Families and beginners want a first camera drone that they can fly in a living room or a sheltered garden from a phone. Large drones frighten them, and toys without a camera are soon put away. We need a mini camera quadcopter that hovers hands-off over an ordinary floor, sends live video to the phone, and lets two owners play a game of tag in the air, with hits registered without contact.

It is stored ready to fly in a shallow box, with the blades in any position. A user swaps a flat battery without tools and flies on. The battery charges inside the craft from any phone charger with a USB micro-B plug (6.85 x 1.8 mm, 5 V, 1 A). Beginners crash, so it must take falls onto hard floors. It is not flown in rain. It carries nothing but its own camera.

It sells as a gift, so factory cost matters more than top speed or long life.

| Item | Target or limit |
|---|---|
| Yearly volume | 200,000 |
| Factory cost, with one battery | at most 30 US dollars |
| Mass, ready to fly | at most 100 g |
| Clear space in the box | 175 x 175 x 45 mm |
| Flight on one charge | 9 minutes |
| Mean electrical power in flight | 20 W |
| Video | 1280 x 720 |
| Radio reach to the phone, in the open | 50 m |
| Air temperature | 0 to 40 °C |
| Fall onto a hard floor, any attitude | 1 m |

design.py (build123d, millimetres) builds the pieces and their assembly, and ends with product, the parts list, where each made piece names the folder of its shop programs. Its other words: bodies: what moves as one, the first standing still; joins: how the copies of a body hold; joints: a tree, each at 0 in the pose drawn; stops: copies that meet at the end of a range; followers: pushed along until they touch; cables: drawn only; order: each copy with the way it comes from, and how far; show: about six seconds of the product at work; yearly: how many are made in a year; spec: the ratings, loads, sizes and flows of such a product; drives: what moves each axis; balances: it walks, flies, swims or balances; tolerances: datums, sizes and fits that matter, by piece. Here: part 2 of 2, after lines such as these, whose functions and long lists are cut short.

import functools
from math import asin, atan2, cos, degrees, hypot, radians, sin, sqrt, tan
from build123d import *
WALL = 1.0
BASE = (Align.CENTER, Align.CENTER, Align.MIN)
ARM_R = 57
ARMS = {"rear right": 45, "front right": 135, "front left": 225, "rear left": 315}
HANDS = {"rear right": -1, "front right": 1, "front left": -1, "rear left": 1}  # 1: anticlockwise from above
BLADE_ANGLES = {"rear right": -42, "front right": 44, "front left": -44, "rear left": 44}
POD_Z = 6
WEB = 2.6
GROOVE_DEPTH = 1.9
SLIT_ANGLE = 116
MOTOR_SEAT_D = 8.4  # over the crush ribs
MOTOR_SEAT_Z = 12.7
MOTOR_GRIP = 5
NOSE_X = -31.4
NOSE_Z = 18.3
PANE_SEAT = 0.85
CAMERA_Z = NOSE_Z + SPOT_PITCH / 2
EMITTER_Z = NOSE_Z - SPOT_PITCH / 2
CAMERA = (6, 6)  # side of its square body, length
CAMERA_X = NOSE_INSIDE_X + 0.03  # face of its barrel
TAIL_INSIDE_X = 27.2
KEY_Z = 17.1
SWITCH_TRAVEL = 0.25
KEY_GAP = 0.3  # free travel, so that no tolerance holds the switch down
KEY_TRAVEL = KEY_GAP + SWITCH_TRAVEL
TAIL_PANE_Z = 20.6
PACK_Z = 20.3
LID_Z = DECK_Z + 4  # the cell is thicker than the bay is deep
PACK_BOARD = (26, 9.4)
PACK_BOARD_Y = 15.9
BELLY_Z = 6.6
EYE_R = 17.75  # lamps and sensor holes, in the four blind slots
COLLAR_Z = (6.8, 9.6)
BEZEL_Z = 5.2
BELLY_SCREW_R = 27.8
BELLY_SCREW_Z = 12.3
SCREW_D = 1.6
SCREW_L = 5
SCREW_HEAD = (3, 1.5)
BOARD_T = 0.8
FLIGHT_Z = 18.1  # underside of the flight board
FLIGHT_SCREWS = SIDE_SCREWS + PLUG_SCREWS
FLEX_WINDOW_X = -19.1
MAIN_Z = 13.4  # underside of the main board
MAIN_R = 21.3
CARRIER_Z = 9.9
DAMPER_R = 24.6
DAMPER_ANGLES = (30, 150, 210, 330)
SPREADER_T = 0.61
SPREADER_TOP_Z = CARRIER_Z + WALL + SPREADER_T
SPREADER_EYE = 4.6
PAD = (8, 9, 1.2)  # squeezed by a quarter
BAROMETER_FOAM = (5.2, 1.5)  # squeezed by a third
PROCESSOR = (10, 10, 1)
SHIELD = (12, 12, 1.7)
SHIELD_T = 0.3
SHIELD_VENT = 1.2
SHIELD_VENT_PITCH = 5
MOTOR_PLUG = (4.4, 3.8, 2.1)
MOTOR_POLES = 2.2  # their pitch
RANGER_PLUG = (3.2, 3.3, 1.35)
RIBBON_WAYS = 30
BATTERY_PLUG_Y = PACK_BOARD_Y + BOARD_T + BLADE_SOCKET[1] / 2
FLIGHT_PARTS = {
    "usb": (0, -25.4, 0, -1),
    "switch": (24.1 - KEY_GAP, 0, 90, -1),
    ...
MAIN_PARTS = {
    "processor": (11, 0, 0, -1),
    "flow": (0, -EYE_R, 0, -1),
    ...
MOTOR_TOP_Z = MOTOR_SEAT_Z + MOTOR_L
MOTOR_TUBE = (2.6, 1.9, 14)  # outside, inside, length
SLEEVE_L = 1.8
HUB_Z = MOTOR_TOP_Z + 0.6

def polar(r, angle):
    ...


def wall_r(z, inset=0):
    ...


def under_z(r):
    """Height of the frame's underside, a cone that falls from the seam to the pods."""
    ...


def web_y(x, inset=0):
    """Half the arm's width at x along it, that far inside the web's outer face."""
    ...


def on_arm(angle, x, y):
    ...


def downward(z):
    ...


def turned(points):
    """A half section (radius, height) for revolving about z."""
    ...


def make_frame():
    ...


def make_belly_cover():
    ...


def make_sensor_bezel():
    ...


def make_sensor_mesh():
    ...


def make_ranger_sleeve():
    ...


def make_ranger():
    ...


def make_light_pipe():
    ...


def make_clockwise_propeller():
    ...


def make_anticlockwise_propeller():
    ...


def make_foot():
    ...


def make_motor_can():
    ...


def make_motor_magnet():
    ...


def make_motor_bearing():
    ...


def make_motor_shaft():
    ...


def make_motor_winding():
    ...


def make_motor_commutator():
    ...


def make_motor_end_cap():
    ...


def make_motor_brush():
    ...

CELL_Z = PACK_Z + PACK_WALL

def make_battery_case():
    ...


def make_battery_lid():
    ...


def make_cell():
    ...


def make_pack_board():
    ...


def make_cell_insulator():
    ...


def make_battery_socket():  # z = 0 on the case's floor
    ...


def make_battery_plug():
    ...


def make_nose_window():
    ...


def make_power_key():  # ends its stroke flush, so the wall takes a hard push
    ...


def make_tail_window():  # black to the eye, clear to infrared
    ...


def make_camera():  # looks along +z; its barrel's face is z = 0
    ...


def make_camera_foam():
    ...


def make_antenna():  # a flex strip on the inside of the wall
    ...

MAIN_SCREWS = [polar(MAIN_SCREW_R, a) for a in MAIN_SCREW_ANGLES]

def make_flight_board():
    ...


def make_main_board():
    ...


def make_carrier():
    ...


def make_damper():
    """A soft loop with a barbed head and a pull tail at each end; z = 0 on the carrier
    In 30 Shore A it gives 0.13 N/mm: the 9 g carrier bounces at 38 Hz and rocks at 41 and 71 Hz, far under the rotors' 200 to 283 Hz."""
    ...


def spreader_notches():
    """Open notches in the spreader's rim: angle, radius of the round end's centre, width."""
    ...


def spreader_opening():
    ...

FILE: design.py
def make_heat_spreader():
    with BuildPart() as plate:
        with BuildSketch():
            Circle(MAIN_R)
            for angle, r, width in spreader_notches():
                with Locations(Rot(0, 0, angle) * Pos(r + 3, 0)):
                    SlotCenterToCenter(6, width, mode=Mode.SUBTRACT)
            add(spreader_opening(), mode=Mode.SUBTRACT)
            with PolarLocations(EYE_R, 2):
                Circle(SPREADER_EYE / 2, mode=Mode.SUBTRACT)
        extrude(amount=SPREADER_T)
    return plate.part


def make_thermal_pad():
    with BuildPart() as pad:
        with BuildSketch():
            RectangleRounded(PAD[0], PAD[1], 0.5)
        extrude(amount=PAD[2])
    return pad.part


def make_barometer_foam():  # open cells; it is stuck to the spreader, and its bare face covers the sensor's port
    with BuildPart() as foam:
        Cylinder(BAROMETER_FOAM[0] / 2, BAROMETER_FOAM[1], align=BASE)
    return foam.part


def make_shield_can():  # a lid with four folded walls
    side, height, t = SHIELD[0], SHIELD[2], SHIELD_T
    flat = side / 2 - 2 * t
    with BuildPart() as can:
        with Locations((0, 0, height - t)):
            Box(2 * flat, 2 * flat, t, align=BASE)
        for angle in (0, 90, 180, 270):
            with BuildSketch(Plane.XZ.rotated((0, 0, angle))):
                with Locations((flat, height - 2 * t)):
                    Circle(2 * t)
                    Circle(t, mode=Mode.SUBTRACT)
                    Rectangle(1, 1, align=Align.MIN, mode=Mode.INTERSECT)
                with Locations((flat + t, 0)):
                    Rectangle(t, height - 2 * t, align=Align.MIN)
            extrude(amount=flat - t, both=True)
        with GridLocations(SHIELD_VENT_PITCH, SHIELD_VENT_PITCH, 2, 2):
            Hole(SHIELD_VENT / 2)
    return can.part


def block(w, d, h, y=0):
    with BuildPart() as part:
        with Locations((0, y, 0)):
            Box(w, d, h, align=BASE)
    return part.part


def make_usb_socket():  # USB micro-B: opening 6.9 x 1.85
    with BuildPart() as socket:
        with BuildSketch(Plane.XZ.offset(-1.65)) as shell:
            Polygon((-2.9, 0), (2.9, 0), (3.75, 0.85), (3.75, 2.45), (-3.75, 2.45), (-3.75, 0.85), align=None)
            fillet(shell.vertices(), 0.4)
        extrude(amount=5)
        with BuildSketch(Plane.XZ.offset(3.35)):
            Polygon((-2.7, 0.3), (2.7, 0.3), (3.45, 1.05), (3.45, 2.15), (-3.45, 2.15), (-3.45, 1.05), align=None)
        extrude(amount=-3.6, mode=Mode.SUBTRACT)
    return socket.part


def make_usb_tongue():
    with BuildPart() as tongue:
        with BuildSketch(Plane.XZ.offset(-0.25)):
            Polygon((-2.7, 0.3), (2.7, 0.3), (3.45, 1.05), (3.45, 2.15), (-3.45, 2.15), (-3.45, 1.05), align=None)
        extrude(amount=0.4)
        with Locations((0, -1.45, 1.3)):
            Box(5, 2.7, 0.6, align=BASE)
    return tongue.part


def make_switch_body():
    with BuildPart() as body:
        Box(3.5, 2.9, 1.35, align=BASE)
        with Locations((0, -1.45, 0.2)):
            Box(1.8, 1.5, 1, align=BASE, mode=Mode.SUBTRACT)
    return body.part


def make_switch_plunger():
    with BuildPart() as plunger:
        with Locations((0, -0.7 - SWITCH_TRAVEL, 0.25)):
            Box(1.7, 1.15, 0.9, align=(Align.CENTER, Align.MAX, Align.MIN))
    return plunger.part


def make_infrared_emitter():  # 3 mm lamp on bent legs
    height = FLIGHT_Z - EMITTER_Z
    with BuildPart() as lamp:
        with BuildSketch(Plane.XY.offset(height)) as half:
            Polygon((0, -1), (0, -6.1), (1.5, -6.1), (1.5, -2), (1.9, -2), (1.9, -1), align=None)
            fillet(half.vertices().filter_by(lambda v: v.X > 1 and v.Y < -6), 1.4)
        revolve(axis=Axis((0, 0, height), (0, 1, 0)))
        with BuildSketch(Plane.YZ.offset(-1.52), Plane.YZ.offset(1.02)):
            Polygon((-0.9, 0), (0.25, 0), (0.25, height + 0.25), (-1.1, height + 0.25), (-1.1, height - 0.25), (-0.25, height - 0.25), (-0.25, 0.4), (-0.9, 0.4), align=None)
        extrude(amount=0.5)
    return lamp.part


def make_infrared_receiver():
    with BuildPart() as receiver:
        Box(5, 2.2, 2.1, align=BASE)
        with Locations((0, -1.1, 1.05)):
            Sphere(0.8)
    return receiver.part


def keyed_plug(width, depth, height):
    with BuildPart() as plug:
        with Locations((0, -0.45, 0.2)):
            Box(width, depth, height, align=BASE)
        chamfer(plug.edges().filter_by(Axis.Z).group_by(Axis.Y)[-1], 0.6)
    return plug.part


def keyed_socket(width, depth, height):  # for a plug of that size, mated from above
    with BuildPart() as socket:
        add(block(width + 1, depth + 1.2, height + 0.15, -0.25))
        add(keyed_plug(width - 0.04, depth, height), mode=Mode.SUBTRACT)
        with Locations((0, -0.65 - depth / 2, 0.7)):
            Box(width - 1.2, 0.5, height, align=BASE, mode=Mode.SUBTRACT)
    return socket.part


def make_lead_socket():
    return keyed_socket(*MOTOR_PLUG)


def make_lead_plug():
    return keyed_plug(*MOTOR_PLUG)


def make_ranger_socket():
    return keyed_socket(*RANGER_PLUG)


def make_ranger_plug():
    return keyed_plug(*RANGER_PLUG)


def flat_cable_socket(ways):
    width = (ways - 1) * 0.5
    with BuildPart() as socket:
        add(block(width + 3.6, 5.6, 2, -1.6))
        with Locations((0, -4.4, 0.75)):
            Box(width + 1.1, 6, 0.5, align=BASE, mode=Mode.SUBTRACT)
    return socket.part


def make_ribbon_socket():
    return flat_cable_socket(RIBBON_WAYS)


def make_camera_socket():  # board to board, 2 x 10 ways at 0.4, mated height 1
    with BuildPart() as socket:
        add(block(7.2, 2.6, 0.95))
        with Locations((0, 0, 0.25)):
            Box(5.36, 1.6, 1, align=BASE, mode=Mode.SUBTRACT)
    return socket.part


def make_camera_plug():  # with the stiffened end of the flex
    with BuildPart() as plug:
        with Locations((0, 0, 0.25)):
            Box(5.4, 1.6, 0.75, align=BASE)
        chamfer(plug.edges().group_by(Axis.Z)[0], 0.15)
        with Locations((0, 0, 1)):
            Box(7.2, 3, 0.35, align=BASE)
    return plug.part


def make_antenna_socket():
    with BuildPart() as socket:
        add(block(2.6, 2.6, 0.35))
        Cylinder(1, 1.25, align=BASE)
    return socket.part


def make_antenna_plug():
    with BuildPart() as plug:
        with Locations((0, 0, 0.35)):
            Cylinder(1.35, 1.5, align=BASE)
        with Locations((0, 1.6, 0.85)):
            Box(1.2, 2.2, 1, align=BASE)
        Cylinder(1, 1.25, align=BASE, mode=Mode.SUBTRACT)
    return plug.part


def make_processor():
    return block(*PROCESSOR)


def make_barometer():
    return block(2.5, 2, 0.95)


def make_flow_sensor():
    with BuildPart() as sensor:
        Box(5, 4.6, 2.1, align=BASE)
        Cylinder(1.8, 4.2, align=BASE)
        with Locations((0, 0, 4.2)):
            Hole(0.8, 0.3)
    return sensor.part


def make_screw():
    with BuildPart() as screw:
        r, head = SCREW_D / 2, SCREW_HEAD[0] / 2
        revolve(turned([(0, -SCREW_L), (r - 0.3, -SCREW_L), (r, 0.6 - SCREW_L), (r, 0), (head, 0), (head, SCREW_HEAD[1]), (0, SCREW_HEAD[1])]), Axis.Z)
        fillet(screw.edges().filter_by(GeomType.CIRCLE).group_by(Axis.Z)[-1], 0.35)
        with BuildSketch(downward(SCREW_HEAD[1])):
            RegularPolygon(0.75, 6, major_radius=False)
        extrude(amount=0.9, mode=Mode.SUBTRACT)
    return screw.part


def seat(part, underside_z):
    x, y, turn, side = part
    return Pos(x, y, underside_z + BOARD_T * (side > 0)) * Rot(0, 0, turn) * Rot(0, 0 if side > 0 else 180, 0)


def on_flight(name):
    return seat(FLIGHT_PARTS[name], FLIGHT_Z)


def on_main(name):
    return seat(MAIN_PARTS[name], MAIN_Z)


def on_pod(name, z, turn=0):
    return Pos(*polar(ARM_R, ARMS[name]), z) * Rot(0, 0, turn)


def looking(angle, x, z):
    """Stands a piece's +z along the craft's length: angle 180 to the nose, 0 to the tail."""
    return Pos(x, 0, z) * Rot(0, 0, angle + 90) * Rot(90, 0, 0)


if __name__ == "__main__":
    can, magnet, bearing, shaft, winding = make_motor_can(), make_motor_magnet(), make_motor_bearing(), make_motor_shaft(), make_motor_winding()
    commutator, end_cap, brush, foot, screw = make_motor_commutator(), make_motor_end_cap(), make_motor_brush(), make_foot(), make_screw()
    clockwise, anticlockwise, damper, light_pipe = make_clockwise_propeller(), make_anticlockwise_propeller(), make_damper(), make_light_pipe()
    lead_socket, lead_plug, ribbon_socket, receiver = make_lead_socket(), make_lead_plug(), make_ribbon_socket(), make_infrared_receiver()
    motors = [on_pod(name, MOTOR_TOP_Z, angle) for name, angle in ARMS.items()]
    upturned = Rot(180, 0, 0)
    assembly = Compound(children=[
        Location() * make_frame(),  # Frame-1
        Location() * make_belly_cover(),  # Belly cover-1
        *[place * can for place in motors],  # Motor can
        *[place * magnet for place in motors],  # Motor magnet
        *[place * Pos(0, 0, z) * bearing for place in motors for z in (0.4 - SLEEVE_L, -MOTOR_TUBE[2])],  # Motor bearing
        *[place * end_cap for place in motors],  # Motor end cap
        *[place * Rot(0, 0, turn) * brush for place in motors for turn in (0, 180)],  # Motor brush
        *[place * shaft for place in motors],  # Motor shaft
        *[place * winding for place in motors],  # Motor winding
        *[place * commutator for place in motors],  # Motor commutator
        *[on_pod(name, HUB_Z, BLADE_ANGLES[name]) * clockwise for name in ARMS if HANDS[name] < 0],  # Clockwise propeller
        *[on_pod(name, HUB_Z, BLADE_ANGLES[name]) * anticlockwise for name in ARMS if HANDS[name] > 0],  # Anticlockwise propeller
        *[on_pod(name, POD_Z, angle) * foot for name, angle in ARMS.items()],  # Foot
        looking(180, NOSE_X + PANE_SEAT, NOSE_Z) * make_nose_window(),  # Nose window-1
        looking(180, CAMERA_X, CAMERA_Z) * make_camera(),  # Camera-1
        looking(0, CAMERA_X + CAMERA[1], CAMERA_Z + 0.7) * make_camera_foam(),  # Camera foam-1
        looking(0, TAIL_INSIDE_X, KEY_Z) * make_power_key(),  # Power key-1
        looking(0, TAIL_INSIDE_X, TAIL_PANE_Z) * make_tail_window(),  # Tail window-1
        Rot(0, 0, 90) * make_antenna(),  # Antenna-1
        Pos(0, 0, FLIGHT_Z) * make_flight_board(),  # Flight board-1
        on_flight("usb") * make_usb_socket(),  # USB socket-1
        on_flight("usb") * make_usb_tongue(),  # USB tongue-1
        on_flight("switch") * make_switch_body(),  # Power switch-1
        on_flight("switch") * make_switch_plunger(),  # Switch plunger-1
        on_flight("battery") * make_battery_plug(),  # Battery plug-1
        on_flight("emitter") * make_infrared_emitter(),  # Infrared emitter-1
        *[on_flight(name) * receiver for name in ("nose receiver", "tail receiver")],  # Infrared receiver
        *[place * ribbon_socket for place in (on_flight("ribbon"), on_main("ribbon"))],  # Ribbon socket
        *[on_flight(name) * lead_socket for name in ARMS],  # Lead socket
        *[on_flight(name) * lead_plug for name in ARMS],  # Lead plug
        on_flight("camera") * make_camera_socket(),  # Camera socket-1
        on_flight("camera") * make_camera_plug(),  # Camera plug-1
        *[Pos(*polar(DAMPER_R, a), MAIN_Z) * Rot(0, 0, a + 90) * damper for a in DAMPER_ANGLES],  # Damper
        Pos(0, 0, CARRIER_Z) * make_carrier(),  # Carrier-1
        Pos(0, 0, CARRIER_Z + WALL) * make_heat_spreader(),  # Heat spreader-1
        Pos(MAIN_PARTS["processor"][0] + 0.4, 0, SPREADER_TOP_Z) * make_thermal_pad(),  # Thermal pad-1
        Pos(0, 0, MAIN_Z) * make_main_board(),  # Main board-1
        on_main("processor") * make_processor(),  # Processor-1
        on_main("flow") * make_flow_sensor(),  # Flow sensor-1
        on_main("barometer") * make_barometer(),  # Barometer-1
        Pos(*MAIN_PARTS["barometer"][:2], SPREADER_TOP_Z) * make_barometer_foam(),  # Barometer foam-1
        on_main("ranger") * make_ranger_socket(),  # Ranger socket-1
        on_main("ranger") * make_ranger_plug(),  # Ranger plug-1
        on_main("shield") * make_shield_can(),  # Shield can-1
        on_main("antenna") * make_antenna_socket(),  # Antenna socket-1
        on_main("antenna") * make_antenna_plug(),  # Antenna plug-1
        Pos(0, 0, BEZEL_Z) * make_sensor_bezel(),  # Sensor bezel-1
        Pos(0, 0, BEZEL_Z + 0.05) * make_sensor_mesh(),  # Sensor mesh-1
        Pos(0, 0, COLLAR_Z[0] + 0.9) * make_ranger_sleeve(),  # Ranger sleeve-1
        Pos(0, 0, COLLAR_Z[0] + 1.5) * make_ranger(),  # Ultrasonic ranger-1
        Pos(-EYE_R, 0, BELLY_Z + WALL + 0.6) * light_pipe,  # Front light pipe-1
        Pos(EYE_R, 0, BELLY_Z + WALL + 0.6) * light_pipe,  # Rear light pipe-1
        Pos(0, 0, PACK_Z) * make_battery_case(),  # Battery case-1
        Pos(0, 0, LID_Z) * make_battery_lid(),  # Battery lid-1
        Pos(0, 0, CELL_Z) * make_cell(),  # Battery cell-1
        Pos(0, PACK_BOARD_Y, CELL_Z + PACK_BOARD[1] / 2) * Rot(0, 0, 180) * Rot(90, 0, 0) * make_pack_board(),  # Pack board-1
        Pos(0, PACK_BOARD_Y, CELL_Z + PACK_BOARD[1] / 2) * Rot(90, 0, 0) * make_cell_insulator(),  # Cell insulator-1
        Pos(0, BATTERY_PLUG_Y, CELL_Z) * make_battery_socket(),  # Battery socket-1
        *[Pos(*polar(BELLY_SCREW_R, a), BELLY_SCREW_Z) * upturned * screw for a in ARMS.values()],  # Screw
        *[Pos(x, y, FLIGHT_Z) * upturned * screw for x, y in FLIGHT_SCREWS],  # Screw
        *[Pos(x, y, MAIN_Z + BOARD_T) * screw for x, y in MAIN_SCREWS],  # Screw
    ])


# ---------------------------------------------------------------- product

UP, DOWN = [0, 0, 1], [0, 0, -1]
MOTOR = "coreless brushed motor 8.5 x 20, shaft 1, 3.7 V, 39000 rpm"  # brushed for either hand, two of each; one name here
FULL_RPM = 17000  # what the motor gives with this propeller on a full cell
ROTORS = list(enumerate(ARMS, 1))
PROPELLERS = {name: ("Anticlockwise" if HANDS[name] > 0 else "Clockwise") + f" propeller-{(k + 1) // 2}" for k, name in ROTORS}
numbers = lambda name, first, last: [f"{name}-{k}" for k in range(first, last + 1)]
BELLY_SCREWS, FLIGHT_BOARD_SCREWS, MAIN_BOARD_SCREWS = numbers("Screw", 1, 4), numbers("Screw", 5, 10), numbers("Screw", 11, 14)
rotor = lambda k: [f"Motor shaft-{k}", f"Motor winding-{k}", f"Motor commutator-{k}"]
stator = lambda k: [f"Motor can-{k}", f"Motor magnet-{k}", f"Motor end cap-{k}", *numbers("Motor bearing", 2 * k - 1, 2 * k), *numbers("Motor brush", 2 * k - 1, 2 * k)]
made = lambda folder, material, finish, **more: {"folder": folder, "material": material, "finish": finish, **more}
bought = lambda name, material, finish, grams, **more: {"bought": name, "material": material, "finish": finish, "grams": grams, **more}
put = lambda copies, way, travel: {"put": copies if isinstance(copies, list) else [copies], "from": way, "travel": travel}
WHITE, GREY, BLACK = "#ececec plastic", "#cdd3d4 plastic", "#141414 plastic"


def cable(d, finish, points):
    """A cable through the points; at each it heads from the point before to the point after."""
    points = [Vector(p) for p in points]
    ways = [(points[min(k + 1, len(points) - 1)] - points[max(k - 1, 0)]).normalized() for k in range(len(points))]
    return {"d": d, "finish": finish, "through": [["body", [round(v, 2) for v in p], [round(v, 3) for v in way]] for p, way in zip(points, ways)]}


def at(place, *point):
    return (place * Pos(*point)).position


def motor_lead(name, side):
    """From the end cap, out by the pod's slit, along the groove under a web and over the belly's ear to the plug."""
    angle, socket = ARMS[name], on_flight(name)
    arm_point = lambda x, y, z: (*on_arm(angle, x, side * y), z)
    in_groove = lambda x: arm_point(x, web_y(x, WEB / 2), under_z(hypot(x, web_y(x))) + GROOVE_DEPTH - 0.45)
    in_pod = lambda r, z: arm_point(ARM_R + polar(r, SLIT_ANGLE)[0], polar(r, SLIT_ANGLE)[1], z)
    way = [in_pod(1.2, MOTOR_SEAT_Z), in_pod(1.3, 10.6), in_pod(2.6, 8.9), in_pod(4.1, 8.7), in_pod(4.8, 8.7), in_groove(54.2), in_groove(53), in_groove(44), in_groove(34), in_groove(31.5), arm_point(29, 7.2, 13.9)]
    near = side * sin(radians(2 * angle)) > 0
    round_the_boss = [(27.4, 6.2, 14.3), (26.9, 3.9, 15), (25.2, 1.6, 15.5), (25, -1.2, 15.9), (26.8, -4, 16.4), (27.3, -5.9, 16.7), (26.5, -7.9, 16.7)]
    way += [arm_point(*point) for point in ([(27.3, 7.2, 15)] if near else round_the_boss)]
    pole = MOTOR_POLES / 2 * side * (1 if name in ("rear right", "front left") else -1)
    return way + [at(socket, pole, -3.5, 1.6), at(socket, pole, -2.35, 1.4)]


def flat_cable(start, bends, end):
    return [at(start, 0, -2, 1), at(start, 0, -5, 1), *bends, at(end, 0, -5, 1), at(end, 0, -2, 1)]


def camera_flex():
    """Under the pocket's back wall and through the flight board's window, to a plug that is pressed on from below."""
    plug, back = on_flight("camera"), CAMERA_X + CAMERA[1]
    return [(back, 0, 19.7), (back + 2.3, 0, 19.7), (FLEX_WINDOW_X - 0.4, 0, FLIGHT_Z + 0.4), (FLEX_WINDOW_X + 1.2, 0, FLIGHT_Z - 1.2), at(plug, 0, 2.5, 1.15), at(plug, 0, 1.5, 1.15)]


def ranger_lead(side):
    """One spare turn round the collar lets the belly lie beside the craft while it is plugged."""
    r, y, socket = 8.6 - 0.25 * side, 0.25 * side, on_main("ranger")
    turn = [(*polar(r, angle), COLLAR_Z[1] - 0.4) for angle in range(150, -151, -30)]
    down = [(-2, 0.8 * side, RANGER_TOP_Z), (-5, 1.6 + y, RANGER_TOP_Z), (-6.8, 2 + y, 11.9), (-7.3, 2.3 + y, 10.5)]
    return [*down, *turn, (-7.3, -2.3 - y, 10.5), (-7.1, -1.2 - y, 11.7), at(socket, -0.6 * side, -3.2, 1.05), at(socket, -0.6 * side, -2.1, 1.05)]


LEAD_FINISHES = {-1: ("red plastic", "blue plastic"), 1: ("white plastic", "black plastic")}
RIBBON_Z = (FLIGHT_Z - 1.2, MAIN_Z + BOARD_T + 0.8)
RIBBON_BEND_Y = -21.3
RANGER_TOP_Z = COLLAR_Z[0] + 5.7

product = {
    "name": "Mini camera quadcopter drone",
    "yearly": 200000,
    "balances": True,
    "pieces": {
        "Frame": made("frame", "PC-ABS", WHITE),
        "Belly cover": made("belly_cover", "PC-ABS", GREY),
        "Clockwise propeller": made("clockwise_propeller", "PA6", WHITE),  # these two and their pods carry a printed mark, by which the user pairs them
        "Anticlockwise propeller": made("anticlockwise_propeller", "PA6", WHITE),
        "Foot": made("foot", "TPE", GREY),
        "Nose window": made("nose_window", "PC", BLACK),  # clear, with an infrared-passing black print behind it that spares the camera's spot
        "Tail window": made("tail_window", "PC", BLACK),
        "Power key": made("power_key", "PC-ABS", WHITE),
        "Battery case": made("battery_case", "PC-ABS V0", WHITE, set=True),  # its weld bead is melted down under the lid
        "Battery lid": made("battery_lid", "PC-ABS V0", "#f2643c plastic"),
        "Carrier": made("carrier", "PC-ABS", BLACK),
        "Damper": made("damper", "silicone", "grey rubber"),  # 30 Shore A
        "Ranger sleeve": made("ranger_sleeve", "silicone", "black rubber"),
        "Sensor bezel": made("sensor_bezel", "PC-ABS", GREY),
        "Front light pipe": made("light_pipe", "PC", "#ffd84a plastic"),  # both pipes are clear; the finishes are their lamps' colours
        "Rear light pipe": made("light_pipe", "PC", "#4fe8ec plastic"),
        "Heat spreader": made("heat_spreader", "aluminium 5052-H32", "black anodised aluminium"),
        "Thermal pad": made("thermal_pad", "silicone", "blue rubber"),  # a soft, ceramic-filled gap pad
        "Shield can": made("shield_can", "nickel silver", "nickel"),
        "Camera foam": made("camera_foam", "foam", "black foam"),
        "Barometer foam": made("barometer_foam", "foam", "black foam"),
        "Cell insulator": made("cell_insulator", "PET", "#d89a20 plastic"),
        "Flight board": made("flight_board", "FR4", "green"),
        "Main board": made("main_board", "FR4", "green"),
        "Pack board": made("pack_board", "FR4", "green"),
        "Motor can": bought(MOTOR, "steel, nickel plated", "stainless steel", 1.7),
        "Motor magnet": bought(MOTOR, "neodymium magnet", "steel", 2.2),
        "Motor bearing": bought(MOTOR, "sintered bronze", "bronze", 0.025),
        "Motor end cap": bought(MOTOR, "PBT", BLACK, 0.2),
        "Motor brush": bought(MOTOR, "phosphor bronze, silver faced", "copper", 0.01),
        "Motor shaft": bought(MOTOR, "stainless steel", "steel", 0.15),
        "Motor winding": bought(MOTOR, "copper", "copper", 0.75),
        "Motor commutator": bought(MOTOR, "PBT with silver alloy bars", "brass", 0.08),
        "Battery cell": bought("lithium polymer pouch cell 13.7 x 30 x 31, 3.7 V, 1.26 Ah, 25 C, nickel tabs", "cell in aluminium foil", "aluminium", 26.7),
        "Battery socket": bought("blade battery socket, 5 poles at 2.5, 24 A on doubled poles", "LCP, gold-plated copper alloy", BLACK, 0.45),
        "Battery plug": bought("blade battery plug, 5 poles at 2.5, 24 A on doubled poles", "LCP, gold-plated copper alloy", "brass", 0.35),
        "USB socket": bought("USB micro-B socket, surface mount, 1.8 A", "stainless steel", "steel", 0.2),
        "USB tongue": bought("USB micro-B socket, surface mount, 1.8 A", "LCP", BLACK, 0.05),
        "Power switch": bought("side-push tactile switch 3.5 x 2.9, 1.6 N, 12 V 50 mA", "stainless steel, LCP", "steel", 0.03),
        "Switch plunger": bought("side-push tactile switch 3.5 x 2.9, 1.6 N, 12 V 50 mA", "LCP", BLACK, 0.005),
        "Infrared emitter": bought("infrared LED 3 mm, 940 nm, 50 mA, formed legs", "epoxy", "#5a6a9a plastic", 0.1),
        "Infrared receiver": bought("infrared receiver 38 kHz, side view, surface mount, 2.5 to 5.5 V", "epoxy", BLACK, 0.06),
        "Lead socket": bought("low wire-to-board socket, top entry, 2 poles at 2.2, 5 A", "LCP", "#e8e0c8 plastic", 0.08),
        "Lead plug": bought("low wire-to-board plug, 2 poles at 2.2, keyed, 5 A", "PBT", BLACK, 0.08),
        "Ranger socket": bought("Pico-EZmate socket, 2 poles at 1.2, 3 A", "LCP", "#e8e0c8 plastic", 0.04),
        "Ranger plug": bought("Pico-EZmate plug, 2 poles at 1.2, keyed, 3 A", "PBT", BLACK, 0.05),
        "Ribbon socket": bought("flat cable socket FH12, 30 ways at 0.5", "LCP", "#e8e0c8 plastic", 0.4),
        "Camera socket": bought("SlimStack board-to-board socket, 20 ways at 0.4", "LCP", BLACK, 0.03),
        "Camera plug": bought("SlimStack board-to-board plug, 20 ways at 0.4, on the camera's flex", "LCP, stainless steel", "steel", 0.04),
        "Antenna socket": bought("U.FL coaxial socket", "brass, LCP", "brass", 0.02),
        "Antenna plug": bought("U.FL coaxial plug, right angle", "brass", "brass", 0.05),
        "Antenna": bought("flex antenna 5 GHz, 15 x 3.5, self-adhesive", "polyimide, copper", BLACK, 0.15),
        "Processor": bought("four-core system-on-chip 1.2 GHz with stacked memory, BGA 10 x 10, 1 W", "epoxy, silicon", BLACK, 0.3),
        "Barometer": bought("barometer BMP280, 3.3 V", "steel, laminate", "steel", 0.01),
        "Flow sensor": bought("optical flow sensor with lens, 3.3 V", "epoxy, PC", BLACK, 0.25),
        "Camera": bought("camera module 2 MP, 720p, 6 x 6, on a flex tail", "PC, glass", BLACK, 0.6),
        "Ultrasonic ranger": bought("ultrasonic transducer 40 kHz, 10 x 4, with leads", "aluminium, piezo ceramic", "black anodised aluminium", 0.7),
        "Sensor mesh": bought("woven acoustic mesh disc 8.1, self-adhesive rim", "stainless steel", "blackened steel", 0.04),
        "Screw": bought("thread-forming screw for plastics 1.6 x 5, socket cap head", "steel, nickel plated", "nickel", 0.13,
                        threads=[{"male": True, "d": SCREW_D, "pitch": -0.5, "from": [0, 0, 0], "to": [0, 0, -SCREW_L]}]),
    },
    "bodies": {"body": ["Frame-1"], **{f"{name} rotor": [*rotor(k), PROPELLERS[name]] for k, name in ROTORS}, "key": ["Power key-1"], "plunger": ["Switch plunger-1"]},
    "joins": [
        *[[f"Motor can-{k}", "Frame-1", kind] for k, _ in ROTORS for kind in ("press", "glue")],  # an adhesive for 120 C fills the seat between the ribs
        *[[PROPELLERS[name], f"Motor shaft-{k}", "press"] for k, name in ROTORS],
        *[[f"Foot-{k}", "Frame-1", "press"] for k, _ in ROTORS],
        *[[copy, "Frame-1", "glue"] for copy in ("Nose window-1", "Tail window-1", "Antenna-1")],
        ["Camera foam-1", "Camera-1", "glue"],
        *[[copy, "Flight board-1", "solder"] for copy in ("USB socket-1", "Power switch-1", "Battery plug-1", "Infrared emitter-1", *numbers("Infrared receiver", 1, 2), "Ribbon socket-1", "Camera socket-1", *numbers("Lead socket", 1, 4))],
        *[[copy, "Main board-1", "solder"] for copy in ("Processor-1", "Flow sensor-1", "Barometer-1", "Ribbon socket-2", "Ranger socket-1", "Shield can-1", "Antenna socket-1")],
        *[[f"Lead plug-{k}", f"Lead socket-{k}", "press"] for k, _ in ROTORS],  # all plugs are held by contact friction and a small detent
        *[[f"{name} plug-1", f"{name} socket-1", "press"] for name in ("Ranger", "Camera", "Antenna")],
        ["Barometer foam-1", "Heat spreader-1", "glue"],
        ["Thermal pad-1", "Heat spreader-1", "glue"],
        *[[damper, plate, "snap"] for damper in numbers("Damper", 1, 4) for plate in ("Flight board-1", "Carrier-1")],
        ["Sensor mesh-1", "Sensor bezel-1", "glue"],
        ["Ranger sleeve-1", "Belly cover-1", "press"],
        ["Ultrasonic ranger-1", "Ranger sleeve-1", "press"],
        *[[f"{end} light pipe-1", "Belly cover-1", "glue"] for end in ("Front", "Rear")],
        ["Battery socket-1", "Pack board-1", "solder"],
        ["Cell insulator-1", "Pack board-1", "glue"],
        ["Battery cell-1", "Pack board-1", "solder"],
        ["Battery cell-1", "Battery case-1", "glue"],  # double-sided tape
        ["Battery lid-1", "Battery case-1", "weld"],  # ultrasonic; it melts the bead on the case's rim
        ["Battery case-1", "Frame-1", "snap"],  # a detent: its 45 degree ramps let go under two fingernails, at 10 to 15 N each
    ],
    "joints": [
        *[{"name": name, "type": "hinge", "on": "body", "moves": f"{name} rotor", "at": [*polar(ARM_R, angle), MOTOR_TOP_Z], "axis": UP} for name, angle in ARMS.items()],
        {"name": "key", "type": "slide", "on": "body", "moves": "key", "at": [TAIL_INSIDE_X, 0, KEY_Z], "axis": [-1, 0, 0], "range": [0, KEY_TRAVEL]},  # the switch's dome pushes it back
        {"name": "plunger", "type": "slide", "on": "body", "moves": "plunger", "at": [TAIL_INSIDE_X - WALL - KEY_GAP, 0, KEY_Z], "axis": [-1, 0, 0], "range": [0, SWITCH_TRAVEL]},
    ],
    "followers": [{"joint": "plunger", "between": ["Switch plunger-1", "Power key-1"], "toward": -1}],
    "stops": [{"joint": "key", "at": 0, "between": ["Power key-1", "Frame-1"]}],
    "drives": [{"joint": name, "by": [f"Motor can-{k}", f"Motor shaft-{k}"], "rated": 0.0018, "peak": 0.004, "speed": FULL_RPM * 6, "brake": False} for k, name in ROTORS],
    # Rails. Cell, 3.7 V, 8 A in hover, 13 A in a climb, 18.7 A at most: pack board (thermistor, protection at 19.5 to 23 A), blade socket and plug (24 A), flight board. The cell bears 31 A.
    #   System, 2.8 to 4.9 V, 1 A: from the cell through the power key's latch, or from USB (5 V, 1 A) through a diode, when it feeds the charger.
    #   From it on the main board, by the flat cable: 1.8 V 0.3 A for memory, signals and camera; 1.1 V 0.9 A for the processor; 3.3 V 0.4 A for storage, radio, sensors and lamps.
    #   From it on the flight board: 2.8 V, 30 mA, for the controller and the infrared receivers. From the cell there: 2.8 V, 30 mA, for the camera, and the infrared emitter.
    # Motors, each 1.5 to 2 A in hover, 3 A in a climb: low-side MOSFETs Q1 to Q4, sockets J3 to J6 (5 A), two leads under the webs of each arm.
    #   A 20 milliohm shunt under each MOSFET ends its pulses at 4.4 A, which is the peak torque; a motor that stays at that limit for 0.1 s is blocked, and all four are stopped.
    # Camera: flex to J8 of the flight board, and on by the flat cable, which also brings the sensors to the controller. Ranger: pair to J3 of the main board. Antenna: coaxial lead to J4.
    # The key must be held for 2 s, so a touch does nothing. There are no brakes, encoders or fans; with the latch open the gate pull-downs hold the motors off.
    # Heat: the rotors' wash cools the spreader through the vents. At rest the processor slows down as it warms, and the controller cuts it if the main board passes 70 C.
    "cables": [
        *[cable(0.6, finish, motor_lead(name, side)) for name in ARMS for side, finish in zip((1, -1), LEAD_FINISHES[HANDS[name]])],
        cable(0.3, "white plastic", flat_cable(on_flight("ribbon"), [(0, -12, RIBBON_Z[0]), (0, RIBBON_BEND_Y, RIBBON_Z[0]), (0, RIBBON_BEND_Y - 1, sum(RIBBON_Z) / 2), (0, RIBBON_BEND_Y, RIBBON_Z[1])], on_main("ribbon"))),
        cable(0.2, "#c07818 plastic", camera_flex()),
        cable(0.8, "black plastic", [at(on_main("antenna"), 0, 2.7, 1.35), (8.4, 17.6, 15.2), (6.2, 21, 15), (3.5, 25.5, 15.2), (0, wall_r(15.9, WALL + 0.6), 15.9)]),
        *[cable(0.4, finish, ranger_lead(side)) for side, finish in ((1, "red plastic"), (-1, "black plastic"))],
    ],
    "order": [
        put("Frame-1", UP, 40),
        put("Nose window-1", [-1, 0, 0], 30),
        {"put": ["Tail window-1"], "path": [[-3, 0, 0], [0, 0, -25]]},
        {"put": ["Power key-1"], "path": [[-3.5, 0, 0], [0, 0, -25]]},
        {"group": "camera", "steps": [put("Camera-1", UP, 10), put("Camera foam-1", [1, 0, 0], 10)]},
        {"put": ["@camera"], "path": [[0.65, 0, 0], [0, 0, -25]]},
        *[put(stator(k) + rotor(k), UP, 25) for k, _ in ROTORS],
        put(numbers("Foot", 1, 4), DOWN, 15),
        {"group": "flight board", "steps": [
            put("Flight board-1", UP, 10),
            put(["Battery plug-1", "Infrared receiver-2"], UP, 10),
            put(["Infrared receiver-1", "Ribbon socket-1", "Camera socket-1", *numbers("Lead socket", 1, 4)], DOWN, 10),
            put(["USB socket-1", "USB tongue-1"], DOWN, 10),
            put(["Power switch-1", "Switch plunger-1"], DOWN, 10),
            put("Infrared emitter-1", DOWN, 10),
            put(numbers("Damper", 1, 4), DOWN, 15)]},  # pulled in by their upper tails
        put("@flight board", DOWN, 30),  # the camera's plug passes through its window
        put(FLIGHT_BOARD_SCREWS, DOWN, 25),
        put([*numbers("Lead plug", 1, 4), "Camera plug-1"], DOWN, 20),
        {"group": "main board", "steps": [
            put("Main board-1", UP, 10),
            put(["Processor-1", "Flow sensor-1", "Barometer-1", "Ranger socket-1"], DOWN, 10),
            put(["Ribbon socket-2", "Antenna socket-1", "Shield can-1"], UP, 10),
            put("Antenna plug-1", UP, 10)]},
        {"group": "carrier", "steps": [
            put("Carrier-1", UP, 10),
            put("Heat spreader-1", UP, 10),
            put(["Thermal pad-1", "Barometer foam-1"], UP, 10),
            put("@main board", UP, 15),
            put(MAIN_BOARD_SCREWS, UP, 10)]},
        # The 30 mm flat cable is latched to the main board on the bench, and to the flight board while the carrier stands upright on its USB edge.
        put("@carrier", DOWN, 25),  # then the dampers' lower tails are pulled through its ears, and snipped
        put("Antenna-1", DOWN, 25),  # it came along on its lead
        put("Ranger plug-1", DOWN, 20),
        {"group": "belly", "steps": [
            put("Belly cover-1", UP, 10),
            put("Sensor bezel-1", UP, 12),
            put("Sensor mesh-1", DOWN, 10),
            put("Ranger sleeve-1", UP, 12),
            put("Ultrasonic ranger-1", UP, 12),
            put(["Front light pipe-1", "Rear light pipe-1"], UP, 12)]},
        put("@belly", DOWN, 25),
        put(BELLY_SCREWS, DOWN, 20),
        {"group": "cell", "steps": [put("Pack board-1", UP, 15), put("Battery socket-1", [0, 1, 0], 10), put("Cell insulator-1", [0, -1, 0], 10), put("Battery cell-1", [0, -1, 0], 10)]},
        {"group": "battery", "steps": [put("Battery case-1", UP, 15), put("@cell", UP, 15), put("Battery lid-1", UP, 10)]},
        put("@battery", UP, 25),
        put(list(PROPELLERS.values()), UP, 15),
    ],
    "show": [
        {"move": {"key": KEY_TRAVEL}, "seconds": 0.3},
        {"move": {"key": 0}, "light": True, "seconds": 0.3},
        {"move": {name: hand * 720 for name, hand in HANDS.items()}, "seconds": 2},
        {"move": {name: hand * 4320 for name, hand in HANDS.items()}, "seconds": 3.5, "steady": True},
    ],
    "tolerances": {"Frame": {"features": [{"at": [*polar(ARM_R, angle), MOTOR_SEAT_Z + MOTOR_GRIP / 2], "d": MOTOR_SEAT_D, "size": [-0.05, 0.05]} for angle in ARMS.values()]}},
    "spec": {"grams": 96, "volts": 3.7, "watts": 30, "run_hours": 0.15, "celsius": [0, 40], "ambient": 40, "rpm": FULL_RPM},
}
